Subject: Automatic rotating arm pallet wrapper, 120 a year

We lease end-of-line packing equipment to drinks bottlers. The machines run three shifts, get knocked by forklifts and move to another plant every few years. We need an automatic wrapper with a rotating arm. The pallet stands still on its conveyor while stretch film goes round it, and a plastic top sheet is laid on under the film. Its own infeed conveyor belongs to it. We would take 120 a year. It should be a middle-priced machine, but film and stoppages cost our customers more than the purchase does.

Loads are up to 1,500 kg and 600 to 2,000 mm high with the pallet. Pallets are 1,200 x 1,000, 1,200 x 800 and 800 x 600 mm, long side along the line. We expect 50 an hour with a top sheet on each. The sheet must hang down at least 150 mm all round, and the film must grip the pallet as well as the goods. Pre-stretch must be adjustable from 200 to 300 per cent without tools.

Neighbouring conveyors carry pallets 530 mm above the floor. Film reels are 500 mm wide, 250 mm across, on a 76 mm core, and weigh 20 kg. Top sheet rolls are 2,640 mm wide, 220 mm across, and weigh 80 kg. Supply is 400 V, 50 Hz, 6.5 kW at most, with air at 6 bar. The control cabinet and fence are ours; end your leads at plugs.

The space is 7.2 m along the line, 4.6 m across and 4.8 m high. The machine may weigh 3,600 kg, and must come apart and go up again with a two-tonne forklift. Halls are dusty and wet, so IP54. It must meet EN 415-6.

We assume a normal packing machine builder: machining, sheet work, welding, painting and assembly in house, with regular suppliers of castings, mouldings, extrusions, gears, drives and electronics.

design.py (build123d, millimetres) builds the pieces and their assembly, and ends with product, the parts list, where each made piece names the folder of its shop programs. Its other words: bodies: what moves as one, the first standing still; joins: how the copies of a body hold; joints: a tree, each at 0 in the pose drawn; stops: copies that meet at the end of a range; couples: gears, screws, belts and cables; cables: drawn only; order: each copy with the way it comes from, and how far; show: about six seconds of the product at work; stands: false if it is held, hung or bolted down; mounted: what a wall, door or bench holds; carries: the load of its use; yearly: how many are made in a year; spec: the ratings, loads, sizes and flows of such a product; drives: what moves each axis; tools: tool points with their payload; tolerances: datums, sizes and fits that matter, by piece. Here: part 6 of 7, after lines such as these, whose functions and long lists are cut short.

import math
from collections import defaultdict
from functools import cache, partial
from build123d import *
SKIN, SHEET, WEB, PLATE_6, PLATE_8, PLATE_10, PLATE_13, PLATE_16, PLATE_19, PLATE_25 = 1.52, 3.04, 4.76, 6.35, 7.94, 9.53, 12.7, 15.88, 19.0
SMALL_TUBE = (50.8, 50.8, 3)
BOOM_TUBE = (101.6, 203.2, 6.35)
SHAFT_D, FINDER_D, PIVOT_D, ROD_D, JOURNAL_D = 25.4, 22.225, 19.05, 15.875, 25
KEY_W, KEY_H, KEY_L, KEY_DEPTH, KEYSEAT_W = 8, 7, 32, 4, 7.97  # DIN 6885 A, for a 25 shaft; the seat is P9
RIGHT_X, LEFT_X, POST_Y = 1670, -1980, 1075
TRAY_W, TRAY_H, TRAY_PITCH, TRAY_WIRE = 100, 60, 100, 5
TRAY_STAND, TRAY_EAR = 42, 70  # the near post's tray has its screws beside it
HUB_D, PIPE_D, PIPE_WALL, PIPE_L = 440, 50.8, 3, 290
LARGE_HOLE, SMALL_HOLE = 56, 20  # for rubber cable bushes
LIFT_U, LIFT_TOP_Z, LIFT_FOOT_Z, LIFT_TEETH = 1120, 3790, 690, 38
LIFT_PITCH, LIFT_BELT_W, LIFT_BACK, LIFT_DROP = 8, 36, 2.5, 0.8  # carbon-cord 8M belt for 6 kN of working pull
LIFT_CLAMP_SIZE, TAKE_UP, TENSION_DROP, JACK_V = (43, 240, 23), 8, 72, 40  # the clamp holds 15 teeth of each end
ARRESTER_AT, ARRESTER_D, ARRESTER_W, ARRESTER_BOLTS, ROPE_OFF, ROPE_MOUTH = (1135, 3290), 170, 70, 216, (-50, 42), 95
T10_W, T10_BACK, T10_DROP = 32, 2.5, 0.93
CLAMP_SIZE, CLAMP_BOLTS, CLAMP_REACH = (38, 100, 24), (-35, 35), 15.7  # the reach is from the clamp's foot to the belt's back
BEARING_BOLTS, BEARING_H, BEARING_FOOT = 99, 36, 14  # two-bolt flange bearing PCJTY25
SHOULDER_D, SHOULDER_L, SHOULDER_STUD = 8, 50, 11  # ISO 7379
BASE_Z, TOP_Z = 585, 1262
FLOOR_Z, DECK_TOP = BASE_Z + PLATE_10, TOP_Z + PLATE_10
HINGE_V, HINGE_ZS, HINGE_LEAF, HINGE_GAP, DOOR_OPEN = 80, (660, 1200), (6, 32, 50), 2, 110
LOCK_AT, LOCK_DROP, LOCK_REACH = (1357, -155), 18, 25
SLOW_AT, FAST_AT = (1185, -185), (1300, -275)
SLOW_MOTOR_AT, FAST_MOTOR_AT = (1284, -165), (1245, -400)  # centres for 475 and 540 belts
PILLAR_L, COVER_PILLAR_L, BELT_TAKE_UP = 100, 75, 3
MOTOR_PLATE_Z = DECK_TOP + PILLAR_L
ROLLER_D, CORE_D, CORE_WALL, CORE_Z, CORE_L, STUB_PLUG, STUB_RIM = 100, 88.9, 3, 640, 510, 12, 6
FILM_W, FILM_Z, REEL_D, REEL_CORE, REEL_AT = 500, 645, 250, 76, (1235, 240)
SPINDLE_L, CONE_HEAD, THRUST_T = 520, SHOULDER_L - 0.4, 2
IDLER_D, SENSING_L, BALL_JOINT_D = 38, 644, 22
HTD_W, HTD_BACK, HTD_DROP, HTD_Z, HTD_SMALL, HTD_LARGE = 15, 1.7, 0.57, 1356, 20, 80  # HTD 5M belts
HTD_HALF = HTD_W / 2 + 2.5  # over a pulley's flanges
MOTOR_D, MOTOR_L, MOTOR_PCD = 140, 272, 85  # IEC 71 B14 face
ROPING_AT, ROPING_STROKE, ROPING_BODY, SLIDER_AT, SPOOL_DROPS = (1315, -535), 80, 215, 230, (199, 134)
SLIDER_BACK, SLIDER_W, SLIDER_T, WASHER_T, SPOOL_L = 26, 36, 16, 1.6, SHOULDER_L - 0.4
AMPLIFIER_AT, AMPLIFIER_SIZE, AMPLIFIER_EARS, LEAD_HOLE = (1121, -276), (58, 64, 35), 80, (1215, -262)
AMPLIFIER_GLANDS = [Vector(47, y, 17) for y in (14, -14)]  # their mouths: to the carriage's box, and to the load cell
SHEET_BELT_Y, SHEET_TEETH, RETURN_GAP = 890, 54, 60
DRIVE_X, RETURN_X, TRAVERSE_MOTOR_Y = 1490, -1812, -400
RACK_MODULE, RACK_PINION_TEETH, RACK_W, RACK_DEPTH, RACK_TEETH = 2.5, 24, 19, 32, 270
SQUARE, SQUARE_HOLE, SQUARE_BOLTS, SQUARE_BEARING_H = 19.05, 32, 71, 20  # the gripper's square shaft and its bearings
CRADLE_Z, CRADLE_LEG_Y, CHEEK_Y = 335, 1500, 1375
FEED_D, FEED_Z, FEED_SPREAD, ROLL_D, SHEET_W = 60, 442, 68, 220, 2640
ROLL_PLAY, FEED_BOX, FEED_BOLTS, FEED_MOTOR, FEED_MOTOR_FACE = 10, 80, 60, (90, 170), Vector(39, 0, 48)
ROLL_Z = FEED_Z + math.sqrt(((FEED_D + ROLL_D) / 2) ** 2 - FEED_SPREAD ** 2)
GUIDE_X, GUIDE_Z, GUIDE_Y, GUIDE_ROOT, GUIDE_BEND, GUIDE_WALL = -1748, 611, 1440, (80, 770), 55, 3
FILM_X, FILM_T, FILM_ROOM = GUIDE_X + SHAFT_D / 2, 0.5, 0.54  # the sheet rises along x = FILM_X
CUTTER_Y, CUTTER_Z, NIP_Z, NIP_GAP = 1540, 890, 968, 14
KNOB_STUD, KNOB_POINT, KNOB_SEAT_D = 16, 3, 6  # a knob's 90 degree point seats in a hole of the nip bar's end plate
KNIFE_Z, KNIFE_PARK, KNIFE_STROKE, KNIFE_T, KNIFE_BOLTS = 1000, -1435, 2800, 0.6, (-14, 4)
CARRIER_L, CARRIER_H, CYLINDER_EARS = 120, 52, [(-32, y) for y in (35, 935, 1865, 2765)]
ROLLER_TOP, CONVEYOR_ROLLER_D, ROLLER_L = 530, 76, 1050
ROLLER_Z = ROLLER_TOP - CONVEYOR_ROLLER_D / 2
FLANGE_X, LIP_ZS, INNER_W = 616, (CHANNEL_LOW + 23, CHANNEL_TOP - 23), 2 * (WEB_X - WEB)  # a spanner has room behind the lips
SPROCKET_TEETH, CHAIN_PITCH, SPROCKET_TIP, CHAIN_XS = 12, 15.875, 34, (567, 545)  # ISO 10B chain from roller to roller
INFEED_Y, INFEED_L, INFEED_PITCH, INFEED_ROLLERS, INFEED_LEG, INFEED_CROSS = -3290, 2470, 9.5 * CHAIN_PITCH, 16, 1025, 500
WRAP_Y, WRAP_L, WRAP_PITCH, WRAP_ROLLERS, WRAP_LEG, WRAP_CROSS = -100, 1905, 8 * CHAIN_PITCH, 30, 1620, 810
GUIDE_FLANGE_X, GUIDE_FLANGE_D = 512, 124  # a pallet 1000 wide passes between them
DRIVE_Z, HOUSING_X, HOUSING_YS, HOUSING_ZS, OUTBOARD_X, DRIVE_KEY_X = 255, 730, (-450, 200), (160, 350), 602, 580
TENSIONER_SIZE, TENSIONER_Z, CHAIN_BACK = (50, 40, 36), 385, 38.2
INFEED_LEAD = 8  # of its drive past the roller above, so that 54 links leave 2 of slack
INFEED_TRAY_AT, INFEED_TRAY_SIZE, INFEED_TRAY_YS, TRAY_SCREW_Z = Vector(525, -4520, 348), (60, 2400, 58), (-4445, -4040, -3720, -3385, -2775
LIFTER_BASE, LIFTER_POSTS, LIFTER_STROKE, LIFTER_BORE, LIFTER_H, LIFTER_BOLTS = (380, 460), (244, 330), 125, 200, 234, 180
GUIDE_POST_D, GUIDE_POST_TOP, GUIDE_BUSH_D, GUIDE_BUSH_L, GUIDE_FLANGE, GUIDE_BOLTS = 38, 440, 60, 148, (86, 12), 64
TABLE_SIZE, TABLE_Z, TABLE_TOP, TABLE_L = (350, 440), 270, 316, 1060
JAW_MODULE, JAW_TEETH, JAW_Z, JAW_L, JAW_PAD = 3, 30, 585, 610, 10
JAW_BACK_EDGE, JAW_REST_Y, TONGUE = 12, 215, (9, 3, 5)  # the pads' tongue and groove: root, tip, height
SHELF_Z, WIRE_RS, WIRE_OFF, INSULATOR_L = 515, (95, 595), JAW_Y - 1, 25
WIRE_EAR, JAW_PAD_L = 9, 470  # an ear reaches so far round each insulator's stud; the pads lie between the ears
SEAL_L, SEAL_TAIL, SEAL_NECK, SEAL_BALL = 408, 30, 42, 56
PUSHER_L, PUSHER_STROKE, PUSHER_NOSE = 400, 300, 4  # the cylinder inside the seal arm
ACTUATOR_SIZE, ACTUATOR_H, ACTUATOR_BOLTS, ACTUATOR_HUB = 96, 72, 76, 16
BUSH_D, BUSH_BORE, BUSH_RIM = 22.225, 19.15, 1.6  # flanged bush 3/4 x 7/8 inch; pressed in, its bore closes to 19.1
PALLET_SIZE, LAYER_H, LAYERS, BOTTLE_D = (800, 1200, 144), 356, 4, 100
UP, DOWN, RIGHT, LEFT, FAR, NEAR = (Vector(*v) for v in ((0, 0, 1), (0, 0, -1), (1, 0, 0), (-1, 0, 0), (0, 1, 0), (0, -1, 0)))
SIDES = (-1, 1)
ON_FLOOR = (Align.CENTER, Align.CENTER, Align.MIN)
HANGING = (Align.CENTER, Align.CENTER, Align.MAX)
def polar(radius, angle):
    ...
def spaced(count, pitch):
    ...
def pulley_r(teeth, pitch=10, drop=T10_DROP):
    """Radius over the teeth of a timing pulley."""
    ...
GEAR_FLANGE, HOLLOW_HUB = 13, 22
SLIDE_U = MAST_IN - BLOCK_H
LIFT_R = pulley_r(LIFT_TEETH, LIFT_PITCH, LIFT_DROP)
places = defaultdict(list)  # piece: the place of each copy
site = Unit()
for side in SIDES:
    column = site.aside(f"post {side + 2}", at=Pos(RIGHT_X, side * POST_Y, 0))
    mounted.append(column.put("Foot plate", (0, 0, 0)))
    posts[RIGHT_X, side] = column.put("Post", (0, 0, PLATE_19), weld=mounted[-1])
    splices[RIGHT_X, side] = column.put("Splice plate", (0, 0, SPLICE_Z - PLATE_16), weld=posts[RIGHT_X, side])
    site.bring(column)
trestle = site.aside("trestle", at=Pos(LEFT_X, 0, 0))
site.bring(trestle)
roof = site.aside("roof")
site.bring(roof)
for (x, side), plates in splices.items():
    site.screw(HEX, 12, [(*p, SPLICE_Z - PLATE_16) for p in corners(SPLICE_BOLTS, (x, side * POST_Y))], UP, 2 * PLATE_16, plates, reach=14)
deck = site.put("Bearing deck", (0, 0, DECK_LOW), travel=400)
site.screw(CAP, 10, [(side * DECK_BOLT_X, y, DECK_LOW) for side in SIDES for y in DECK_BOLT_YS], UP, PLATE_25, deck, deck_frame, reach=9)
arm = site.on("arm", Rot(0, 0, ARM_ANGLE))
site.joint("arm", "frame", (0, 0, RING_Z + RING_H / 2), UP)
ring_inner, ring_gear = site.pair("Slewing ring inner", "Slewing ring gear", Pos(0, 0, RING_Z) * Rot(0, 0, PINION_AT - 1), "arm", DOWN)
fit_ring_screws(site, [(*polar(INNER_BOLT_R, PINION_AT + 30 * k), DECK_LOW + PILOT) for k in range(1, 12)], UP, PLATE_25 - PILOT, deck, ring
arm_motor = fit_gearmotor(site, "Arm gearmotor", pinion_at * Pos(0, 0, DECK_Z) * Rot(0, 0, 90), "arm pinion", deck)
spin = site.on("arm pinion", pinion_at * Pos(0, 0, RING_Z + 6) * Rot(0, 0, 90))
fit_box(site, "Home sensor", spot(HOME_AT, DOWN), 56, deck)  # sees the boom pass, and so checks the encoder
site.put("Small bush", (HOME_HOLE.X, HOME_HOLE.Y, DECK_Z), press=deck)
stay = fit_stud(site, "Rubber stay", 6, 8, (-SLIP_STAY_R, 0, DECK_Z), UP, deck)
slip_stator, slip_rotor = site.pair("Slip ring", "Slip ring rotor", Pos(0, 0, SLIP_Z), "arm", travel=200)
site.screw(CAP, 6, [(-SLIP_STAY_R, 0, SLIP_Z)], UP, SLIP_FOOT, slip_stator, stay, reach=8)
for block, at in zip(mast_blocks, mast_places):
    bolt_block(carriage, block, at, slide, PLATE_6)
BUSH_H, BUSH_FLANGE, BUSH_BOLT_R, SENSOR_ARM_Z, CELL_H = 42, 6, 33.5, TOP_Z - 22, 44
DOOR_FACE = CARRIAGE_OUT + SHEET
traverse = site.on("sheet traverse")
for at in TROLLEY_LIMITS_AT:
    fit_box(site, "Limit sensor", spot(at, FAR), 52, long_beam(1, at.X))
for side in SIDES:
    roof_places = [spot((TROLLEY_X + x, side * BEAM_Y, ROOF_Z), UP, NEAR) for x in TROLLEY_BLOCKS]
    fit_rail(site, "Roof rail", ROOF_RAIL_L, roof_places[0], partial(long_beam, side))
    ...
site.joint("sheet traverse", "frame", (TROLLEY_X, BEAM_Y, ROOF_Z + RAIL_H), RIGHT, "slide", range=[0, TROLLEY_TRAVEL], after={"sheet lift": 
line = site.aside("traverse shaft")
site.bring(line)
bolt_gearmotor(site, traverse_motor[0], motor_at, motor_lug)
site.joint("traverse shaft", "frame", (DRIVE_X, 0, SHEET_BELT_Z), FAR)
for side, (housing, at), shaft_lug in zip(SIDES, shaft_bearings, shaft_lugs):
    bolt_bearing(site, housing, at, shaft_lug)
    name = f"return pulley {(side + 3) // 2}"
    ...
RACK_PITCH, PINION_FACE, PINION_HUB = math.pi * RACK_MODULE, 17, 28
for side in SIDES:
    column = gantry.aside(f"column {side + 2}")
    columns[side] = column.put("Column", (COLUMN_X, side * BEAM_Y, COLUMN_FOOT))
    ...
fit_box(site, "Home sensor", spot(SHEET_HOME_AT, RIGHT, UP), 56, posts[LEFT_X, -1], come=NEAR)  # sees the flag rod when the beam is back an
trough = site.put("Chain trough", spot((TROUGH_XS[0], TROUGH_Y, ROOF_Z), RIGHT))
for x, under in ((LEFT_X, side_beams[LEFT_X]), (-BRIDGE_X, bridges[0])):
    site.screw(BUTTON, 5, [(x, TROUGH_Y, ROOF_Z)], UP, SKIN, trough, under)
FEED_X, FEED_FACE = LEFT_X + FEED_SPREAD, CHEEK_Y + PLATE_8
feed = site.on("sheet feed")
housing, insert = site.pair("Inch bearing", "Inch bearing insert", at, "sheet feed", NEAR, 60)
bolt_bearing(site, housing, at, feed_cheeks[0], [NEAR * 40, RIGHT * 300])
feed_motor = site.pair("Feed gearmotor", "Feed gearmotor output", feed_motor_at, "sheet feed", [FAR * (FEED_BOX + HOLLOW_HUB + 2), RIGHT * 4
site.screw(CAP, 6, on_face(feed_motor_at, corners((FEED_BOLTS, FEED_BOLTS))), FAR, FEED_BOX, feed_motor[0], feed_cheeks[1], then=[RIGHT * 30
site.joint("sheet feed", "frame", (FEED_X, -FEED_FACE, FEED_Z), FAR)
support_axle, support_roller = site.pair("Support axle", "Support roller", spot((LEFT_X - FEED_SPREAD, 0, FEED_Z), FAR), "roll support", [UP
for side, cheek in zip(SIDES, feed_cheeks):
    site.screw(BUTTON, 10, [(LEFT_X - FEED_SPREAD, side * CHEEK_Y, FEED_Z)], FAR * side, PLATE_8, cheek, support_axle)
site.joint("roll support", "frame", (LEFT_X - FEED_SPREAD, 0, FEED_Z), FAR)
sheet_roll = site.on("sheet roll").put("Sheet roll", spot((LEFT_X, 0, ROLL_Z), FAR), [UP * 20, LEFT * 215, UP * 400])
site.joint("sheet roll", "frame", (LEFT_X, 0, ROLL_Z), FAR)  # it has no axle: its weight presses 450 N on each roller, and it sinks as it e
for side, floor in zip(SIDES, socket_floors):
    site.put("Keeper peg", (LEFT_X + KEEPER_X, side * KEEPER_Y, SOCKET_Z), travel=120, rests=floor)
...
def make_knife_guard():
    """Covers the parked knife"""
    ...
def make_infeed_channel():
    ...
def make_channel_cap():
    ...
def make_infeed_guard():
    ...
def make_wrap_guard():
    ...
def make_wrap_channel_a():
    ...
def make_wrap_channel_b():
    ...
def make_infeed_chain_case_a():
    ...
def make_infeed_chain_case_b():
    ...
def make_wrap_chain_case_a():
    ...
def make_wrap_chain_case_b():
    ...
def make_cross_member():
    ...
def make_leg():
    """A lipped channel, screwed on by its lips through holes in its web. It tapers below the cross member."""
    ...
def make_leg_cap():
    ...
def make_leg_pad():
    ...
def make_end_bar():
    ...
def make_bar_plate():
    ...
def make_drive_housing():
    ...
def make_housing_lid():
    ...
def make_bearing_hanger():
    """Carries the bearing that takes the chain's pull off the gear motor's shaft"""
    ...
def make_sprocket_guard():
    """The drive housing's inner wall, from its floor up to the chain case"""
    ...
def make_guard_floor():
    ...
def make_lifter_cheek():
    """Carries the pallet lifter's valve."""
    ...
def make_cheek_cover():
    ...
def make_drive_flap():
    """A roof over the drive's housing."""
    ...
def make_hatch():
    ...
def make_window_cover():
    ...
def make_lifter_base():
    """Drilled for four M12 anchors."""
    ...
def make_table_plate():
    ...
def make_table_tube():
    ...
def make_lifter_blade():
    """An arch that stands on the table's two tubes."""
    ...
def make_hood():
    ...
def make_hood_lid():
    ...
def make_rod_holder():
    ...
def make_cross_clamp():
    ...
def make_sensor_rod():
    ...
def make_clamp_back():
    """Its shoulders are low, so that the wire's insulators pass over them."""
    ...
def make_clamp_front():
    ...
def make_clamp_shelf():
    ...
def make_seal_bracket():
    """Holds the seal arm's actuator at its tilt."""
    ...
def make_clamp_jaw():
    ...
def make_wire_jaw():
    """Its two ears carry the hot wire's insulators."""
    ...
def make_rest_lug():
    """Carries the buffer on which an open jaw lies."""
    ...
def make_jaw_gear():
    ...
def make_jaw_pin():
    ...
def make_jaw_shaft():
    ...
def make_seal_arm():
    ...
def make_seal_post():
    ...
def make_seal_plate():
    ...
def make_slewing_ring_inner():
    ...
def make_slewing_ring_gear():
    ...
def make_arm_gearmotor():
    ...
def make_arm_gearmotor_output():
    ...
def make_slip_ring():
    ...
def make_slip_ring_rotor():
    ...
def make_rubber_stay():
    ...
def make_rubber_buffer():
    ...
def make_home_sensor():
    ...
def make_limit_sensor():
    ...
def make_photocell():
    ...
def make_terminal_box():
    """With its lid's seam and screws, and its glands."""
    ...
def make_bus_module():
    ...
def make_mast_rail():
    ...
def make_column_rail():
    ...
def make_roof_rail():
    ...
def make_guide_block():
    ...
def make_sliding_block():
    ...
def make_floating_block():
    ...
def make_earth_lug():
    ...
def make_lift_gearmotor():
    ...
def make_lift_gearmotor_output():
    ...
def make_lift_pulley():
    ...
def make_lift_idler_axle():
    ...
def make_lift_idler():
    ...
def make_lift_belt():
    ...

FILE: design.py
def make_lift_clamp():
    reach, length = LIFT_U - LIFT_R - LIFT_BACK - SLIDE_U, LIFT_CLAMP_SIZE[1]
    with BuildPart() as part:
        Box(*LIFT_CLAMP_SIZE, align=ON_FLOOR)
        block(-LIFT_BELT_W / 2 - 0.2, LIFT_BELT_W / 2 + 0.2, -length, length, reach - 0.02, reach + LIFT_BACK, Mode.SUBTRACT)
        screw_holes("Lift clamp")
    return part.part


def make_fall_arrester():
    """Its rope leaves downward."""
    x, z = -ROPE_OFF[0], ROPE_OFF[1]
    with BuildPart() as part:
        disc(ARRESTER_D, 0, ARRESTER_W)
        fillet(part.edges().sort_by(Axis.Z)[-1], 12)
        extrude(centred(40, ARRESTER_BOLTS + 30, 12), amount=10)
        block(x - 12, x + 12, -ROPE_MOUTH, -50, z - 12, z + 12)
        screw_holes("Fall arrester")
    return part.part


def make_eye_bolt():
    with BuildPart() as part:
        disc(12, -18, 0)
        disc(30, 0, 9)
        with Locations(Pos(0, 0, 28) * Location(Plane.XZ)):
            Torus(21, 6)
    return part.part


def make_belt_clamp():
    with BuildPart() as part:
        Box(*CLAMP_SIZE, align=ON_FLOOR)
        block(-T10_W / 2 - 0.2, T10_W / 2 + 0.2, -60, 60, CLAMP_REACH - 0.02, CLAMP_REACH + T10_BACK, Mode.SUBTRACT)
        screw_holes("Belt clamp")
    return part.part


def bearing_housing(piece):
    with BuildPart() as part:
        for turn in (0, 180):
            extrude(hull(34, 13, BEARING_BOLTS / 2).rotate(Axis.Z, turn), amount=BEARING_FOOT, dir=UP)
        disc(66, 0, 27)
        disc(40, 0, 27, Mode.SUBTRACT)
        screw_holes(piece)
    return part.part


def bearing_insert(piece, shaft_d):
    """A slip fit, with a lead-in at each end."""
    bore = shaft_d / 2 + 0.01
    return turned(piece, [(bore, 3), (bore + 1, 2), (19.95, 2), (19.95, 27), (17, 27), (17, BEARING_H), (bore + 1, BEARING_H), (bore, BEARING_H - 1)])


def make_flange_bearing():
    return bearing_housing("Flange bearing")


def make_flange_bearing_insert():
    return bearing_insert("Flange bearing insert", JOURNAL_D)


def make_inch_bearing():
    return bearing_housing("Inch bearing")


def make_inch_bearing_insert():
    return bearing_insert("Inch bearing insert", SHAFT_D)


def make_roller_sleeve():
    return sawn_bar("Roller sleeve", ROLLER_D, FILM_W, (ROLLER_D - CORE_D - 0.1) / 2)


IDLER_SPAN, SENSING_SPAN = (20, TOP_Z - FLOOR_Z - 20), (15, SENSING_L - 30)


def make_idler_axle():
    return axle("Idler axle", 15, 0, TOP_Z - FLOOR_Z, IDLER_SPAN)


def make_idler():
    return turned("Idler", shell_profile(IDLER_D, 2.5, *IDLER_SPAN, 15))


def make_sensing_axle():
    with BuildPart() as part:
        add(axle("Sensing axle", 20, 0, SENSING_L, SENSING_SPAN))
        disc(11.98, BASE_Z + SENSING_L - SENSOR_ARM_Z, 0)
    return part.part


def make_ball_joint():
    return sawn_bar("Ball joint", BALL_JOINT_D + 0.02, 9.5, 5.01)


def make_sensing_roller():
    return turned("Sensing roller", shell_profile(IDLER_D, 2.5, *SENSING_SPAN, 20))


PISTON_Z, PISTON_H = 105, 20


def make_roping_cylinder():
    with BuildPart() as part:
        extrude(centred(40, 40, 4), amount=55)
        disc(38, 55, ROPING_BODY)
        disc(32, PISTON_Z, PISTON_Z + PISTON_H + ROPING_STROKE, Mode.SUBTRACT)
        disc(12.1, PISTON_Z, ROPING_BODY, Mode.SUBTRACT)
        screw_holes("Roping cylinder")
    return part.part


def make_roping_rod():
    return turned("Roping rod", [(0, PISTON_Z), (15.95, PISTON_Z), (15.95, PISTON_Z + PISTON_H), (6, PISTON_Z + PISTON_H), (6, SLIDER_AT), (0, SLIDER_AT)])


def make_sensor_bearing():
    return sawn_bar("Sensor bearing", 42, 12, 11)


def make_shim_ring():
    return sawn_bar("Shim ring", 28, CELL_H - BUSH_H, 3.95)


def make_load_cell():
    with BuildPart() as part:
        Box(20, 28, CELL_H, align=ON_FLOOR)
        with Locations(Pos(0, 0, CELL_H / 2) * Location(Plane.YZ)):
            Cylinder(9, 30, mode=Mode.SUBTRACT)
        screw_holes("Load cell")
    return part.part


def make_load_cell_amplifier():
    """With a gland for each of its two leads."""
    with BuildPart() as part:
        add(eared_box("Load cell amplifier", *AMPLIFIER_SIZE, AMPLIFIER_EARS))
        for mouth in AMPLIFIER_GLANDS:
            with Locations(Plane(mouth, z_dir=RIGHT)):
                Cylinder(8, 26, align=HANGING)
    return part.part


def make_motor_pillar():
    return hex_pillar("Motor pillar", 13, PILLAR_L, 8, 9)


def make_cover_pillar():
    return hex_pillar("Cover pillar", 13, COVER_PILLAR_L, 8, 14)


def make_key_8x7x32():
    with BuildPart() as part:
        with BuildSketch():
            SlotOverall(KEY_L, KEY_W, rotation=90)
        extrude(amount=KEY_H)
    return part.part


def make_dowel_10x30():
    return turned("Dowel 10x30", [(0, 0), (4, 0), (5, 1), (5, 29), (4, 30), (0, 30)])


HTD_RADII = pulley_r(HTD_LARGE, 5, HTD_DROP), pulley_r(HTD_SMALL, 5, HTD_DROP)


def make_roller_pulley():
    return timing_pulley("Roller pulley", HTD_RADII[0], HTD_LARGE, 2.1, HTD_W, SHAFT_D + 0.02, (50, -29, 0), (8, 3.3), flanges=False)


def make_motor_pulley():
    return timing_pulley("Motor pulley", HTD_RADII[1], HTD_SMALL, 2.1, HTD_W, 14, key=(5, 2.3))


def make_slow_belt():
    return belt_loop(*HTD_RADII, math.dist(SLOW_AT, SLOW_MOTOR_AT), HTD_BACK, HTD_W)


def make_fast_belt():
    return belt_loop(*HTD_RADII, math.dist(FAST_AT, FAST_MOTOR_AT), HTD_BACK, HTD_W)


def make_stretch_motor():
    with BuildPart() as part:
        add(motor_body(MOTOR_D, MOTOR_L, 180))
        disc(70, -2.5, 0)
        disc(15.1, -2.5, 15, Mode.SUBTRACT)
        disc(64, 15, 170, Mode.SUBTRACT)
        screw_holes("Stretch motor")
    return part.part


def make_stretch_motor_shaft():
    shoulder = HTD_Z + HTD_HALF - MOTOR_PLATE_Z - PLATE_6
    end = shoulder - 2 * HTD_HALF + 1
    with BuildPart() as part:
        disc(63.4, 15.2, 169.8)
        disc(15, shoulder, 16)
        disc(13.99, end, 0)
        block(0, 9, -2.5, 2.5, end + 1, shoulder - 1)
        screw_holes("Stretch motor shaft")
    return part.part


def make_large_washer():
    return sawn_bar("Large washer", 18, WASHER_T, 5.8)


def make_thrust_washer():
    return sawn_bar("Thrust washer", 50, THRUST_T, 12)


def make_shoulder_screw():
    with BuildPart() as part:
        disc(6, -SHOULDER_STUD, 0)
        disc(SHOULDER_D, 0, SHOULDER_L)
        disc(13, SHOULDER_L, SHOULDER_L + 5.5)
        with BuildSketch(Plane.XY.offset(SHOULDER_L + 5.5)):
            RegularPolygon(2, 6, major_radius=False)
        extrude(amount=-3.3, mode=Mode.SUBTRACT)
    return part.part


KNUCKLE = 8  # half the height of a hinge's middle knuckle


def make_door_hinge():
    """The fixed leaf, with the pin and the two noses that end the door's swing."""
    t, width, height = HINGE_LEAF
    nose = outline([(0, 0), polar(14, DOOR_OPEN - 90), (0, 14)])
    with BuildPart() as part:
        block(-t, 0, t + 0.2, width, -height / 2, height / 2)
        for low, high in ((-height / 2, -KNUCKLE - 0.1), (KNUCKLE + 0.1, height / 2)):
            disc(2 * t, low, high)
            block(-t, 0, 0, t + 0.2, low, high)
            extrude(Plane.XY.offset(low) * nose, amount=high - low, dir=UP)
        disc(t, -height / 2, height / 2)
        screw_holes("Door hinge")
    return part.part


def make_door_hinge_leaf():
    t, width, height = HINGE_LEAF
    with BuildPart() as part:
        block(-t, 0, -width, -t - 0.2, -height / 2, height / 2)
        block(-t, 0, -t - 0.2, 0, -KNUCKLE, KNUCKLE)
        disc(2 * t, -KNUCKLE, KNUCKLE)
        disc(t + 0.06, -KNUCKLE, KNUCKLE, Mode.SUBTRACT)
        screw_holes("Door hinge leaf")
    return part.part


def make_door_lock():
    with BuildPart() as part:
        add(eared_box("Door lock", 30, 60, 36, 76))
        block(DOOR_FACE - SKIN - LOCK_REACH - LOCK_AT[0], 15, -13, 13, LOCK_DROP - 3, LOCK_DROP + 3, Mode.SUBTRACT)
    return part.part


def make_lock_tongue():
    with BuildPart() as part:
        extrude(centred(44, 14), amount=5)
        block(-10, 10, -2, 2, 5, LOCK_REACH)
        screw_holes("Lock tongue")
    return part.part


def cable_bush(piece, hole, bore, length=8):
    """Rubber, 0.4 larger than its hole over the first 7."""
    r = hole / 2 + 0.2
    return turned(piece, [(bore / 2, -length), (r - 0.6, -length), (r, -7), (r, 0), (r + 3, 0), (r + 3, 3), (bore / 2, 3)])


def make_large_bush():
    return cable_bush("Large bush", LARGE_HOLE, 48)


def make_small_bush():
    return cable_bush("Small bush", SMALL_HOLE, 8)


def make_pipe_bush():
    return cable_bush("Pipe bush", PIPE_D - 2 * PIPE_WALL, 40, PIPE_L + BOOM_TUBE[2] + 3)


def make_duct_bush():
    side, _, wall = SMALL_TUBE
    with BuildPart() as part:
        extrude(centred(side, side, 2 * wall), amount=3)
        extrude(centred(side - 2 * wall + 0.2, side - 2 * wall + 0.2, wall + 0.1), amount=-8)
        disc(21, -8, 3, Mode.SUBTRACT)
    return part.part


def make_film_reel():
    return sawn_bar("Film reel", REEL_D, FILM_W, (REEL_D - REEL_CORE) / 2)


def make_traverse_gearmotor():
    return gearmotor("Traverse gearmotor")


def make_traverse_gearmotor_output():
    return gearmotor_output("Traverse gearmotor output", bore=SHAFT_D + 0.04)


def make_climbing_gearmotor():
    return gearmotor("Climbing gearmotor")


def make_climbing_gearmotor_output():
    return gearmotor_output("Climbing gearmotor output", bore=SHAFT_D + 0.04)


def make_traverse_pulley():
    return timing_pulley("Traverse pulley", pulley_r(SHEET_TEETH), SHEET_TEETH, 2.6, T10_W, SHAFT_D + 0.04, (52, 0, 45))


def make_return_axle():
    return axle("Return axle", 20, -RETURN_GAP / 2, RETURN_GAP / 2, (-T10_W / 2 - 2.5, T10_W / 2 + 2.5))


def make_return_pulley():
    return timing_pulley("Return pulley", pulley_r(SHEET_TEETH), SHEET_TEETH, 2.6, T10_W, 20.1)


def make_traverse_belt():
    return belt_loop(pulley_r(SHEET_TEETH), pulley_r(SHEET_TEETH), DRIVE_X - RETURN_X, T10_BACK, T10_W)


def make_rack():
    """Its origin is a gap's middle on the pitch line; the teeth point to -x."""
    m, slope, half = RACK_MODULE, math.tan(math.radians(20)), RACK_TEETH * RACK_PITCH / 2
    gap = [(-m, RACK_PITCH / 4 + m * slope), (1.25 * m, RACK_PITCH / 4 - 1.25 * m * slope)]
    teeth = [(x, y + s * dy) for y in spaced(RACK_TEETH - 1, RACK_PITCH) for s in SIDES for x, dy in gap[::-s]]
    with BuildPart() as part:
        add(cut_plate("Rack", outline([(-m, -half), *teeth, (-m, half), (RACK_DEPTH - m, half), (RACK_DEPTH - m, -half)]), RACK_W))
        screw_slots("Rack", 5)
    return part.part


def flanged_bush(piece, length):
    """0.06 larger than its reamed seat."""
    r = BUSH_D / 2 + 0.03
    return turned(piece, [(BUSH_BORE / 2, -length), (r - 0.4, -length), (r, 0.8 - length), (r, 0), (14.3, 0), (14.3, BUSH_RIM), (BUSH_BORE / 2, BUSH_RIM)])


def make_short_bush():
    return flanged_bush("Short bush", 9.5 - BUSH_RIM)


def make_rotary_actuator():
    return cut_plate("Rotary actuator", centred(ACTUATOR_SIZE, ACTUATOR_SIZE, 8), ACTUATOR_H, [(0, 0, 44)])


def make_rotary_actuator_shaft():
    bore, end = PIVOT_D / 2 + 0.02, ACTUATOR_H + ACTUATOR_HUB
    return turned("Rotary actuator shaft", [(bore, 1), (21.95, 1), (21.95, ACTUATOR_H), (16, ACTUATOR_H), (16, end), (bore, end)])


def with_square_bore(piece, profile):
    """Slides on the gripper's shaft."""
    with BuildPart() as part:
        add(turned(piece, profile))
        Box(SQUARE + 0.1, SQUARE + 0.1, 200, mode=Mode.SUBTRACT)
    return part.part


def make_gripper_actuator():
    return cut_plate("Gripper actuator", centred(ACTUATOR_SIZE, ACTUATOR_SIZE, 8), ACTUATOR_H, [(0, 0, 44)])


def make_gripper_actuator_shaft():
    end = ACTUATOR_H + ACTUATOR_HUB
    return with_square_bore("Gripper actuator shaft", [(0, 1), (21.95, 1), (21.95, ACTUATOR_H), (18, ACTUATOR_H), (18, end), (0, end)])


def make_square_bearing():
    with BuildPart() as part:
        for turn in (90, 270):
            extrude(hull(27, 11, SQUARE_BOLTS / 2).rotate(Axis.Z, turn), amount=8, dir=UP)
        disc(52, 0, SQUARE_BEARING_H)
        disc(40, 0, SQUARE_BEARING_H, Mode.SUBTRACT)
        screw_holes("Square bearing")
    return part.part


def make_square_bearing_insert():
    return with_square_bore("Square bearing insert", [(0, 1), (19.95, 1), (19.95, SQUARE_BEARING_H), (0, SQUARE_BEARING_H)])


def make_star_knob():
    with BuildPart() as part:
        disc(8, -KNOB_STUD, 0)
        chamfer(part.edges().sort_by(Axis.Z)[0], KNOB_POINT)
        disc(18, 0, 14)
        extrude(Plane.XY.offset(14) * toothed(20, 6, 5, 0.35, 0.3), amount=12, dir=UP)
    return part.part


def make_rod_photocell():
    return cut_plate("Rod photocell", rectangle(-18, 18, -62, 16, 6), 40, [(0, 0, FINDER_D)])


FEED_SPAN = (-SHEET_W / 2 - 35, SHEET_W / 2 + 35)


def make_feed_roller():
    with BuildPart() as part:
        disc(SHAFT_D, -FEED_FACE - BEARING_H, FEED_FACE + FEED_BOX + HOLLOW_HUB)
        chamfer(part.edges().filter_by(GeomType.CIRCLE), 1)
        disc(FEED_D, *FEED_SPAN)
        screw_holes("Feed roller")
    return part.part


def make_feed_gearmotor():
    with BuildPart() as part:
        extrude(centred(FEED_BOX, FEED_BOX, 8), amount=FEED_BOX)
        with Locations(Plane(FEED_MOTOR_FACE, x_dir=UP, z_dir=RIGHT)):
            add(motor_body(*FEED_MOTOR, 0.38 * FEED_MOTOR[1]))
        disc(40, 0, FEED_BOX, Mode.SUBTRACT)
        screw_holes("Feed gearmotor")
    return part.part


def make_feed_gearmotor_output():
    bore, end = SHAFT_D / 2 + 0.02, FEED_BOX + HOLLOW_HUB
    return turned("Feed gearmotor output", [(bore, 1), (19.95, 1), (19.95, end), (bore, end)])


def make_support_axle():
    return axle("Support axle", 20, -CHEEK_Y, CHEEK_Y, FEED_SPAN)


def make_support_roller():
    """Its coned collars lead the roll in, and leave it play at each end."""
    r, start = FEED_D / 2 - 0.5, SHEET_W / 2 + ROLL_PLAY
    with BuildPart() as part:
        add(turned("Support roller", shell_profile(FEED_D, 2, *FEED_SPAN, 20)))
        for side in SIDES:
            with BuildSketch(Plane.XZ):
                Polygon(*[(x, side * (start + z)) for x, z in ((r, 0), (42, 12), (42, 20), (r, 20))], align=None)
            revolve(axis=Axis.Z)
    return part.part


def make_sheet_roll():
    return turned("Sheet roll", [(REEL_CORE / 2, -SHEET_W / 2), (ROLL_D / 2, -SHEET_W / 2), (ROLL_D / 2, SHEET_W / 2), (REEL_CORE / 2, SHEET_W / 2)])


def make_sheet_tail():
    """From the roll, under the guide bar and up through the nip to the gripper."""
    wrap = SHAFT_D / 2 + 0.02
    outer, to_roll = wrap + FILM_T, Vector(GUIDE_X - LEFT_X, GUIDE_Z - ROLL_Z)
    apart = outer + ROLL_D / 2 + 0.3
    fall = math.asin(apart / to_roll.length) - math.atan2(to_roll.Y, to_roll.X)
    corner = Vector(outer, -outer * math.tan(math.pi / 4 + fall / 2))
    start = corner + Vector(-math.cos(fall), math.sin(fall)) * (math.sqrt(to_roll.length ** 2 - apart ** 2) - corner.Y)
    with BuildPart() as part:
        extrude(strip([(start.X, start.Y), (corner.X, corner.Y), (outer, KNIFE_Z - 0.1 - GUIDE_Z)], FILM_T, wrap), amount=SHEET_W / 2, both=True)
    return part.part


def make_nip_strip():
    return cut_plate("Nip strip", centred(SHEET_W, 15, 0), NIP_GAP + 0.02)


def make_cutter_cylinder():
    end = CARRIER_L / 2
    with BuildPart() as part:
        block(-20.5, 20.5, -end, KNIFE_STROKE + end, 0, 40)
        for y in (-end - 40, KNIFE_STROKE + end):
            block(-20.5, 20.5, y, y + 40, 0, CARRIER_H - 2)
        for x, y in CYLINDER_EARS:
            block(x - 9, 0, y - 15, y + 15, 0, 4)
        screw_holes("Cutter cylinder")
        screw_slots("Cutter cylinder", 5)
    return part.part


def make_cutter_carrier():
    with BuildPart() as part:
        block(-18, 18, -CARRIER_L / 2, CARRIER_L / 2, 40.05, CARRIER_H)
        screw_holes("Cutter carrier")
    return part.part


def make_knife():
    tip, heel = Vector(42, -10), Vector(18, 10)
    outward = (heel - tip).normalized().cross(UP)
    with BuildPart() as part:
        add(cut_plate("Knife", outline([(-22, -10), (tip.X, tip.Y), (heel.X, heel.Y), (-22, 10)]), KNIFE_T))
        split(bisect_by=Plane(tip + UP * 0.02, z_dir=UP + outward * math.tan(math.radians(20))), keep=Keep.BOTTOM)
    return part.part


def make_wire_insulator():
    return turned("Wire insulator", [(0, -8), (3, -8), (3, 0), (8, 0), (8, INSULATOR_L - 10), (4, INSULATOR_L - 7), (4, INSULATOR_L), (0, INSULATOR_L)])


ROLLER_SPAN = (-ROLLER_L / 2, CHAIN_XS[0] + 8)


def conveyor_roller(piece, flanged):
    """Along z, with its two sprockets at +z."""
    with BuildPart() as part:
        add(turned(piece, shell_profile(CONVEYOR_ROLLER_D, 3, -ROLLER_L / 2, ROLLER_L / 2, 20)))
        disc(44, ROLLER_L / 2, ROLLER_SPAN[1])
        for z in CHAIN_XS:
            extrude(Plane.XY.offset(z) * sprocket_outline(), amount=4.5, both=True)
        disc(20.2, ROLLER_L / 2 - 1, ROLLER_SPAN[1], Mode.SUBTRACT)
        for side in SIDES if flanged else ():
            with BuildSketch(Plane.XZ):
                r, rim = CONVEYOR_ROLLER_D / 2 - 1, GUIDE_FLANGE_D / 2
                Polygon(*[(x, side * (GUIDE_FLANGE_X + z)) for x, z in ((r, -6), (rim, 6), (rim, 12), (r, 12))], align=None)
            revolve(axis=Axis.Z)
    return part.part


def sprocket_outline():
    return toothed(SPROCKET_TIP, SPROCKET_TEETH, 8.4, 0.16, 0.34)


def make_conveyor_roller_axle():
    return axle("Conveyor roller axle", 20, -INNER_W / 2, INNER_W / 2, ROLLER_SPAN)


def make_conveyor_roller():
    return conveyor_roller("Conveyor roller", False)


def make_flanged_roller_axle():
    return axle("Flanged roller axle", 20, -INNER_W / 2, INNER_W / 2, ROLLER_SPAN)


def make_flanged_roller():
    return conveyor_roller("Flanged roller", True)


def make_infeed_chain():
    return chain_loop((0, 0), (INFEED_PITCH, 0))


def make_wrap_chain():
    return chain_loop((0, 0), (WRAP_PITCH, 0))


def make_infeed_drive_chain():
    return chain_loop((0, 0), (INFEED_PITCH - INFEED_LEAD, ROLLER_Z - DRIVE_Z), (-INFEED_LEAD, ROLLER_Z - DRIVE_Z))


def make_wrap_drive_chain():
    return chain_loop((0, 0), (WRAP_PITCH, ROLLER_Z - DRIVE_Z), (0, ROLLER_Z - DRIVE_Z))


def make_drive_sprocket():
    with BuildPart() as part:
        extrude(sprocket_outline(), amount=4.5, both=True)
        disc(44, 0, 30)
        disc(JOURNAL_D, -5, 30, Mode.SUBTRACT)
        block(0, JOURNAL_D / 2 + 3.3, -4, 4, -5, 30, Mode.SUBTRACT)
        screw_holes("Drive sprocket")
    return part.part


def make_chain_tensioner():
    """Its shoe lies on the chain's back at x = 0."""
    length, width, height = TENSIONER_SIZE
    middle = INNER_W / 2 - CHAIN_XS[0]
    with BuildPart() as part:
        block(24, length, -width / 2, width / 2, 0, height)
        block(10, 24, -8, 8, middle - 6, middle + 6)
        extrude(Plane.XY.offset(middle) * rectangle(0.02, 10, -width / 2, width / 2, [8, 0, 0, 8]), amount=height - middle, both=True)
        for side in SIDES:
            disc(9.5, height - 10, height, Mode.SUBTRACT, (38, side * 11))
        screw_holes("Chain tensioner")
    return part.part


def make_lifter_valve():
    return eared_box("Lifter valve", 60, 90, 50, 106)


LIFTER_PISTON = (24, 74)


def make_lifter_cylinder():
    with BuildPart() as part:
        extrude(centred(LIFTER_BORE + 20, LIFTER_BORE + 20, 12), amount=18)
        disc(LIFTER_BORE + 16, 18, LIFTER_H)
        disc(LIFTER_BORE, LIFTER_PISTON[0], LIFTER_PISTON[1] + LIFTER_STROKE, Mode.SUBTRACT)
        disc(40.1, LIFTER_PISTON[1], LIFTER_H, Mode.SUBTRACT)
        screw_holes("Lifter cylinder")
    return part.part


def make_lifter_rod():
    (low, high), r, top = LIFTER_PISTON, LIFTER_BORE / 2 - 0.05, TABLE_Z - PLATE_13
    return turned("Lifter rod", [(0, low), (r, low), (r, high), (20, high), (20, top), (0, top)])


def make_guide_post():
    side, thickness = GUIDE_FLANGE
    with BuildPart() as part:
        disc(GUIDE_POST_D, 0, GUIDE_POST_TOP - PLATE_13)
        chamfer(part.edges().sort_by(Axis.Z)[-1], 3)
        extrude(centred(side, side, 8), amount=thickness)
        screw_holes("Guide post")
    return part.part


def make_guide_bush():
    side, thickness = GUIDE_FLANGE
    with BuildPart() as part:
        extrude(centred(side, side, 8), amount=thickness)
        disc(GUIDE_BUSH_D, thickness - GUIDE_BUSH_L, 0)
        disc(GUIDE_POST_D + 0.08, thickness - GUIDE_BUSH_L, thickness, Mode.SUBTRACT)
        screw_holes("Guide bush")
    return part.part


def make_conveyor_gearmotor():
    return gearmotor("Conveyor gearmotor")


def make_conveyor_gearmotor_output():
    reach = HOUSING_X - CHAIN_XS[0] + 6
    return with_keyseat(gearmotor_output("Conveyor gearmotor output", steps=((JOURNAL_D, reach),)), DRIVE_KEY_X - HOUSING_X)


def make_shaft_cap():
    return turned("Shaft cap", [(37, 0), (55, 0), (55, 3), (40, 3), (40, 72), (36, 76), (0, 76), (0, 73), (37, 73)])


FOOT_THREAD = (40, 200)


def make_levelling_foot():
    return turned("Levelling foot", [(0, 0), (43, 0), (43, 7), (34, 16), (14, 24), (14, FOOT_THREAD[0]), (10, FOOT_THREAD[0]), (10, FOOT_THREAD[1]), (0, FOOT_THREAD[1])])


def make_seal_head():
    with BuildPart() as part:
        disc(6, -7, 0)
        disc(40, 0, SEAL_NECK)
        with Locations((0, 0, SEAL_NECK)):
            Sphere(SEAL_BALL / 2)
    return part.part


PUSHER_PISTON = (30 - PUSHER_L, 55 - PUSHER_L)


def make_seal_cylinder():
    with BuildPart() as part:
        extrude(centred(40, 40, 4), amount=-PUSHER_L)
        disc(25, PUSHER_PISTON[0], PUSHER_PISTON[1] + PUSHER_STROKE, Mode.SUBTRACT)
        disc(12.1, PUSHER_PISTON[1], 0, Mode.SUBTRACT)
        screw_holes("Seal cylinder")
    return part.part


def make_seal_rod():
    (low, high), tip = PUSHER_PISTON, PLATE_6 + PUSHER_NOSE
    return turned("Seal rod", [(0, low), (12.45, low), (12.45, high), (6, high), (6, tip), (0, tip)])


def pad_profile(sign):
    """A jaw's rubber along y, with a tongue (1) or a groove (-1) that has room for the film."""
    (root, tip, height), half, room = TONGUE, PLATE_19 / 2, 0.1 * (sign < 0)
    rib = [(root / 2 + room, JAW_PAD), (tip / 2 + room, JAW_PAD + sign * (height + room))]
    with BuildPart() as part:
        extrude(Plane.XZ * outline([(half, 0), (half, JAW_PAD), *rib, *[(-x, z) for x, z in rib[::-1]], (-half, JAW_PAD), (-half, 0)]), amount=JAW_PAD_L / 2, both=True)
    return part.part


def make_jaw_pad():
    return pad_profile(1)


def make_grooved_pad():
    return pad_profile(-1)


def make_hooded_photocell():
    with BuildPart() as part:
        extrude(rectangle(-20, 70, -45, 45, 5), amount=90, dir=DOWN)
        block(30, 70, -41, 41, -90, -4, Mode.SUBTRACT)
        block(30, 60, -10, 10, -50, -4)
        disc(ROD_D, -90, -2, Mode.SUBTRACT)
    return part.part


def make_reflector():
    with BuildPart() as part:
        disc(28, -15, 15)
        with Locations(Plane.YZ.offset(16)):
            Cylinder(42, 10)
        disc(ROD_D, -15, 15, Mode.SUBTRACT)
    return part.part


def make_post_tray():
    return tray("Post tray", TRAY_EAR)


def make_rear_tray():
    return tray("Rear tray")


def make_side_tray():
    return tray("Side tray")


def make_cross_tray():
    return tray("Cross tray")


def make_bridge_tray():
    return tray("Bridge tray")


def make_infeed_tray():
    """A narrow wire-mesh tray on side brackets with clinch nuts."""
    width, length, high = INFEED_TRAY_SIZE
    half, wire, web, z = width / 2, 4, INNER_W / 2 - INFEED_TRAY_AT.X, TRAY_SCREW_Z - INFEED_TRAY_AT.Z
    with BuildPart() as part:
        section = [(-half, high), (-half, 0), (half, 0), (half, high), (half - wire, high), (half - wire, wire), (wire - half, wire), (wire - half, high)]
        runs = [(side * x, level) for side in SIDES for x, level in ((12, wire / 2), (half - wire / 2, high - wire / 2))]
        wires = [extrude(Plane.XZ * Pos(*at) * centred(wire, wire, 0), amount=length, dir=FAR, mode=Mode.PRIVATE) for at in runs]
        rib = extrude(Plane.XZ * outline(section), amount=wire, dir=FAR, mode=Mode.PRIVATE)
        bracket = [(half - wire, high), (web - 8, high), (web - 8, z - 14), (web, z - 14), (web, high + 3), (half - wire, high + 3)]
        arm = extrude(Plane.XZ * outline(bracket), amount=15, both=True, mode=Mode.PRIVATE)
        add(wires + [Pos(0, max(y - wire, 0), 0) * rib for y in range(0, length + 1, TRAY_PITCH)] + [Pos(0, y - INFEED_TRAY_AT.Y, 0) * arm for y in INFEED_TRAY_YS])
        screw_holes("Infeed tray")
    return part.part


def make_valve_block():
    with BuildPart() as part:
        add(eared_box("Valve block", 80, 300, 45, 320))
        for y in spaced(6, 24):
            block(-36, 36, y - 80, y - 60, 45, 78)
        block(-36, 36, 20, 146, 45, 72)
    return part.part


def make_air_unit():
    with BuildPart() as part:
        add(eared_box("Air unit", 70, 220, 12, 240))
        block(-32, 32, -10, 55, 12, 70)
        disc(44, 70, 90, at=(0, 22))
        with Locations(Pos(0, 0, 42) * Location(Plane.XZ)):
            Cylinder(24, 200)
    return part.part


def make_connector_box():
    with BuildPart() as part:
        add(eared_box("Connector box", 100, 316, 60, 336))
        for y in (-75, 75):
            extrude(Plane.XY.offset(60) * rectangle(-22, 22, y - 60, y + 60, 5), amount=28, dir=UP)
    return part.part


def make_stop_button():
    with BuildPart() as part:
        add(eared_box("Stop button", 72, 72, 60, 92))
        disc(24, 60, 75)
        disc(40, 75, 88)
    return part.part


def make_pallet():
    width, length, height = PALLET_SIZE
    with BuildPart() as part:
        for x, board in ((50 - width / 2, 100), (0, 145), (width / 2 - 50, 100)):
            block(x - board / 2, x + board / 2, -length / 2, length / 2, 0, 22)
            for y in spaced(3, (length - 145) / 2):
                block(x - board / 2, x + board / 2, y - 72.5, y + 72.5, 22, 100)
        for y in spaced(3, (length - 145) / 2):
            block(-width / 2, width / 2, y - 72.5, y + 72.5, 100, height - 22)
        for x in spaced(5, (width - 130) / 4):
            block(x - 65, x + 65, -length / 2, length / 2, height - 22, height)
    return part.part


def make_bottle_layer():
    r = BOTTLE_D / 2 - 1
    bottle = turned("Bottle", [(0, 0), (r - 8, 0), (r, 22), (r, 225), (r - 12, 275), (15, 322), (15, LAYER_H), (0, LAYER_H)])
    with BuildPart() as part:
        Box(*PALLET_SIZE[:2], 3, align=ON_FLOOR)
        with GridLocations(BOTTLE_D, BOTTLE_D, PALLET_SIZE[0] // BOTTLE_D, PALLET_SIZE[1] // BOTTLE_D):
            add(bottle)
    return part.part

# ---------------------------------------------------------------- the product


def copies(piece, shape):
    return [at * shape for at in places[piece]]


if __name__ == "__main__":
    assembly = Compound(children=[
        *copies("Foot plate", make_foot_plate()),  # Foot plate
        *copies("Post", make_post()),  # Post
        *copies("Short post", make_short_post()),  # Short post
        *copies("Post head", make_post_head()),  # Post head
        *copies("Splice plate", make_splice_plate()),  # Splice plate
        *copies("Post cap", make_post_cap()),  # Post cap
        *copies("Beam cap", make_beam_cap()),  # Beam cap
        *copies("Knee", make_knee()),  # Knee
        *copies("Trestle beam", make_trestle_beam()),  # Trestle beam
        *copies("Trestle leg", make_trestle_leg()),  # Trestle leg
        *copies("Pocket beam", make_pocket_beam()),  # Pocket beam
        *copies("Left beam", make_left_beam()),  # Left beam
        *copies("Right beam", make_right_beam()),  # Right beam
        *copies("Side beam", make_side_beam()),  # Side beam
        *copies("Bridge", make_bridge()),  # Bridge
        *copies("Fork pocket", make_fork_pocket()),  # Fork pocket
        *copies("Deck rib", make_deck_rib()),  # Deck rib
        *copies("Deck frame", make_deck_frame()),  # Deck frame
        *copies("Bearing deck", make_bearing_deck()),  # Bearing deck
        *copies("Shaft lug", make_shaft_lug()),  # Shaft lug
        *copies("Motor lug", make_motor_lug()),  # Motor lug
        *copies("Return lug", make_return_lug()),  # Return lug
        *copies("Cradle beam", make_cradle_beam()),  # Cradle beam
        *copies("Cradle leg", make_cradle_leg()),  # Cradle leg
        *copies("Cradle foot", make_cradle_foot()),  # Cradle foot
        *copies("Feed cheek", make_feed_cheek()),  # Feed cheek
        *copies("Loading arm", make_loading_arm()),  # Loading arm
        *copies("Keeper socket", make_keeper_socket()),  # Keeper socket
        *copies("Socket floor", make_socket_floor()),  # Socket floor
        *copies("Keeper peg", make_keeper_peg()),  # Keeper peg
        *copies("Cutter cheek", make_cutter_cheek()),  # Cutter cheek
        *copies("Cutter beam", make_cutter_beam()),  # Cutter beam
        *copies("Nip bar", make_nip_bar()),  # Nip bar
        *copies("Nip plate", make_nip_plate()),  # Nip plate
        *copies("Guide bar", make_guide_bar()),  # Guide bar
        *copies("Arm pinion", make_arm_pinion()),  # Arm pinion
        *copies("Pinion washer", make_pinion_washer()),  # Pinion washer
        *copies("Boom", make_boom()),  # Boom
        *copies("Hub flange", make_hub_flange()),  # Hub flange
        *copies("Hub pipe", make_hub_pipe()),  # Hub pipe
        *copies("Hub gusset", make_hub_gusset()),  # Hub gusset
        *copies("Tail flange", make_tail_flange()),  # Tail flange
        *copies("Counterweight", make_counterweight()),  # Counterweight
        *copies("Boom flange", make_boom_flange()),  # Boom flange
        *copies("Elbow flange", make_elbow_flange()),  # Elbow flange
        *copies("Mast", make_mast()),  # Mast
        *copies("Bearing cheek", make_bearing_cheek()),  # Bearing cheek
        *copies("Motor cheek", make_motor_cheek()),  # Motor cheek
        *copies("Foot cheek", make_foot_cheek()),  # Foot cheek
        *copies("Tension bar", make_tension_bar()),  # Tension bar
        *copies("Arrester pad", make_arrester_pad()),  # Arrester pad
        *copies("Sensor pad", make_sensor_pad()),  # Sensor pad
        *copies("End stop", make_end_stop()),  # End stop
        *copies("Stop pad", make_stop_pad()),  # Stop pad
        *copies("Elbow cover", make_elbow_cover()),  # Elbow cover
        *copies("Carriage base", make_carriage_base()),  # Carriage base
        *copies("Carriage slide", make_carriage_slide()),  # Carriage slide
        *copies("Slide lug", make_slide_lug()),  # Slide lug
        *copies("Anchor lug", make_anchor_lug()),  # Anchor lug
        *copies("Box bracket", make_box_bracket()),  # Box bracket
        *copies("Carriage top", make_carriage_top()),  # Carriage top
        *copies("Slow motor plate", make_slow_motor_plate()),  # Slow motor plate
        *copies("Fast motor plate", make_fast_motor_plate()),  # Fast motor plate
        *copies("Pulley washer", make_pulley_washer()),  # Pulley washer
        *copies("Cover lid", make_cover_lid()),  # Cover lid
        *copies("Outer skirt", make_outer_skirt()),  # Outer skirt
        *copies("Inner skirt", make_inner_skirt()),  # Inner skirt
        *copies("Carriage guard", make_carriage_guard()),  # Carriage guard
        *copies("Door post", make_door_post()),  # Door post
        *copies("Roller core", make_roller_core()),  # Roller core
        *copies("Lower stub", make_lower_stub()),  # Lower stub
        *copies("Upper stub", make_upper_stub()),  # Upper stub
        *copies("Roller shaft", make_roller_shaft()),  # Roller shaft
        *copies("Tie rod", make_tie_rod()),  # Tie rod
        *copies("Roping slider", make_roping_slider()),  # Roping slider
        *copies("Roping strap", make_roping_strap()),  # Roping strap
        *copies("Roping spool", make_roping_spool()),  # Roping spool
        *copies("Sensor bush", make_sensor_bush()),  # Sensor bush
        *copies("Bearing spacer", make_bearing_spacer()),  # Bearing spacer
        *copies("Sensor pivot", make_sensor_pivot()),  # Sensor pivot
        *copies("Sensor arm", make_sensor_arm()),  # Sensor arm
        *copies("Sensor lever", make_sensor_lever()),  # Sensor lever
        *copies("Reel spindle", make_reel_spindle()),  # Reel spindle
        *copies("Lower cone", make_lower_cone()),  # Lower cone
        *copies("Upper cone", make_upper_cone()),  # Upper cone
        *copies("Trolley back", make_trolley_back()),  # Trolley back
        *copies("Trolley top", make_trolley_top()),  # Trolley top
        *copies("Trolley bottom", make_trolley_bottom()),  # Trolley bottom
        *copies("Trolley rib", make_trolley_rib()),  # Trolley rib
        *copies("Cover stud", make_cover_stud()),  # Cover stud
        *copies("Duct stud", make_duct_stud()),  # Duct stud
        *copies("Trolley cover", make_trolley_cover()),  # Trolley cover
        *copies("Hanger", make_hanger()),  # Hanger
        *copies("Hanger strut", make_hanger_strut()),  # Hanger strut
        *copies("Column", make_column()),  # Column
        *copies("Tapped bar", make_tapped_bar()),  # Tapped bar
        *copies("Cross tie", make_cross_tie()),  # Cross tie
        *copies("Tie plate", make_tie_plate()),  # Tie plate
        *copies("Traverse shaft", make_traverse_shaft()),  # Traverse shaft
        *copies("Climbing shaft", make_climbing_shaft()),  # Climbing shaft
        *copies("Rack pinion", make_rack_pinion()),  # Rack pinion
        *copies("Cross beam", make_cross_beam()),  # Cross beam
        *copies("Pad spacer", make_pad_spacer()),  # Pad spacer
        *copies("Slide pad", make_slide_pad()),  # Slide pad
        *copies("Lift bearing lug", make_lift_bearing_lug()),  # Lift bearing lug
        *copies("Lift motor lug", make_lift_motor_lug()),  # Lift motor lug
        *copies("Finder arm", make_finder_arm()),  # Finder arm
        *copies("Finder rod", make_finder_rod()),  # Finder rod
        *copies("Flag rod", make_flag_rod()),  # Flag rod
        *copies("Chain bracket", make_chain_bracket()),  # Chain bracket
        *copies("Gripper hanger", make_gripper_hanger()),  # Gripper hanger
        *copies("Gripper lug", make_gripper_lug()),  # Gripper lug
        *copies("Gripper bar", make_gripper_bar()),  # Gripper bar
        *copies("Gripper pad", make_gripper_pad()),  # Gripper pad
        *copies("Gripper shaft", make_gripper_shaft()),  # Gripper shaft
        *copies("Paddle", make_paddle()),  # Paddle
        *copies("Cable duct", make_cable_duct()),  # Cable duct
        *copies("Chain arm", make_chain_arm()),  # Chain arm
        *copies("Chain trough", make_chain_trough()),  # Chain trough
        *copies("Knife arm", make_knife_arm()),  # Knife arm
        *copies("Knife guard", make_knife_guard()),  # Knife guard
        *copies("Infeed channel", make_infeed_channel()),  # Infeed channel
        *copies("Channel cap", make_channel_cap()),  # Channel cap
        *copies("Infeed guard", make_infeed_guard()),  # Infeed guard
        *copies("Wrap guard", make_wrap_guard()),  # Wrap guard
        *copies("Wrap channel A", make_wrap_channel_a()),  # Wrap channel A
        *copies("Wrap channel B", make_wrap_channel_b()),  # Wrap channel B
        *copies("Infeed chain case A", make_infeed_chain_case_a()),  # Infeed chain case A
        *copies("Infeed chain case B", make_infeed_chain_case_b()),  # Infeed chain case B
        *copies("Wrap chain case A", make_wrap_chain_case_a()),  # Wrap chain case A
        *copies("Wrap chain case B", make_wrap_chain_case_b()),  # Wrap chain case B
        *copies("Cross member", make_cross_member()),  # Cross member
        *copies("Leg", make_leg()),  # Leg
        *copies("Leg cap", make_leg_cap()),  # Leg cap
        *copies("Leg pad", make_leg_pad()),  # Leg pad
        *copies("End bar", make_end_bar()),  # End bar
        *copies("Red bar", make_end_bar()),  # Red bar
        *copies("Bar plate", make_bar_plate()),  # Bar plate
        *copies("Drive housing", make_drive_housing()),  # Drive housing
        *copies("Housing lid", make_housing_lid()),  # Housing lid
        *copies("Bearing hanger", make_bearing_hanger()),  # Bearing hanger
        *copies("Sprocket guard", make_sprocket_guard()),  # Sprocket guard
        *copies("Guard floor", make_guard_floor()),  # Guard floor
        *copies("Lifter cheek", make_lifter_cheek()),  # Lifter cheek
        *copies("Cheek cover", make_cheek_cover()),  # Cheek cover
        *copies("Drive flap", make_drive_flap()),  # Drive flap
        *copies("Hatch", make_hatch()),  # Hatch
        *copies("Window cover", make_window_cover()),  # Window cover
        *copies("Lifter base", make_lifter_base()),  # Lifter base
        *copies("Table plate", make_table_plate()),  # Table plate
        *copies("Table tube", make_table_tube()),  # Table tube
        *copies("Lifter blade", make_lifter_blade()),  # Lifter blade
        *copies("Hood", make_hood()),  # Hood
        *copies("Hood lid", make_hood_lid()),  # Hood lid
        *copies("Rod holder", make_rod_holder()),  # Rod holder
        *copies("Cross clamp", make_cross_clamp()),  # Cross clamp
        *copies("Sensor rod", make_sensor_rod()),  # Sensor rod
        *copies("Clamp back", make_clamp_back()),  # Clamp back
        *copies("Clamp front", make_clamp_front()),  # Clamp front
        *copies("Clamp shelf", make_clamp_shelf()),  # Clamp shelf
        *copies("Seal bracket", make_seal_bracket()),  # Seal bracket
        *copies("Clamp jaw", make_clamp_jaw()),  # Clamp jaw
        *copies("Wire jaw", make_wire_jaw()),  # Wire jaw
        *copies("Rest lug", make_rest_lug()),  # Rest lug
        *copies("Jaw gear", make_jaw_gear()),  # Jaw gear
        *copies("Jaw pin", make_jaw_pin()),  # Jaw pin
        *copies("Jaw shaft", make_jaw_shaft()),  # Jaw shaft
        *copies("Seal arm", make_seal_arm()),  # Seal arm
        *copies("Seal post", make_seal_post()),  # Seal post
        *copies("Seal plate", make_seal_plate()),  # Seal plate
        *copies("Slewing ring inner", make_slewing_ring_inner()),  # Slewing ring inner
        *copies("Slewing ring gear", make_slewing_ring_gear()),  # Slewing ring gear
        *copies("Arm gearmotor", make_arm_gearmotor()),  # Arm gearmotor
        *copies("Arm gearmotor output", make_arm_gearmotor_output()),  # Arm gearmotor output
        *copies("Slip ring", make_slip_ring()),  # Slip ring
        *copies("Slip ring rotor", make_slip_ring_rotor()),  # Slip ring rotor
        *copies("Rubber stay", make_rubber_stay()),  # Rubber stay
        *copies("Rubber buffer", make_rubber_buffer()),  # Rubber buffer
        *copies("Home sensor", make_home_sensor()),  # Home sensor
        *copies("Limit sensor", make_limit_sensor()),  # Limit sensor
        *copies("Photocell", make_photocell()),  # Photocell
        *copies("Terminal box", make_terminal_box()),  # Terminal box
        *copies("Bus module", make_bus_module()),  # Bus module
        *copies("Mast rail", make_mast_rail()),  # Mast rail
        *copies("Column rail", make_column_rail()),  # Column rail
        *copies("Roof rail", make_roof_rail()),  # Roof rail
        *copies("Guide block", make_guide_block()),  # Guide block
        *copies("Sliding block", make_sliding_block()),  # Sliding block
        *copies("Floating block", make_floating_block()),  # Floating block
        *copies("Earth lug", make_earth_lug()),  # Earth lug
        *copies("Lift gearmotor", make_lift_gearmotor()),  # Lift gearmotor
        *copies("Lift gearmotor output", make_lift_gearmotor_output()),  # Lift gearmotor output
        *copies("Lift pulley", make_lift_pulley()),  # Lift pulley
        *copies("Lift idler axle", make_lift_idler_axle()),  # Lift idler axle
        *copies("Lift idler", make_lift_idler()),  # Lift idler
        *copies("Lift belt", make_lift_belt()),  # Lift belt
        *copies("Lift clamp", make_lift_clamp()),  # Lift clamp
        *copies("Fall arrester", make_fall_arrester()),  # Fall arrester
        *copies("Eye bolt", make_eye_bolt()),  # Eye bolt
        *copies("Belt clamp", make_belt_clamp()),  # Belt clamp
        *copies("Flange bearing", make_flange_bearing()),  # Flange bearing
        *copies("Flange bearing insert", make_flange_bearing_insert()),  # Flange bearing insert
        *copies("Inch bearing", make_inch_bearing()),  # Inch bearing
        *copies("Inch bearing insert", make_inch_bearing_insert()),  # Inch bearing insert
        *copies("Roller sleeve", make_roller_sleeve()),  # Roller sleeve
        *copies("Idler axle", make_idler_axle()),  # Idler axle
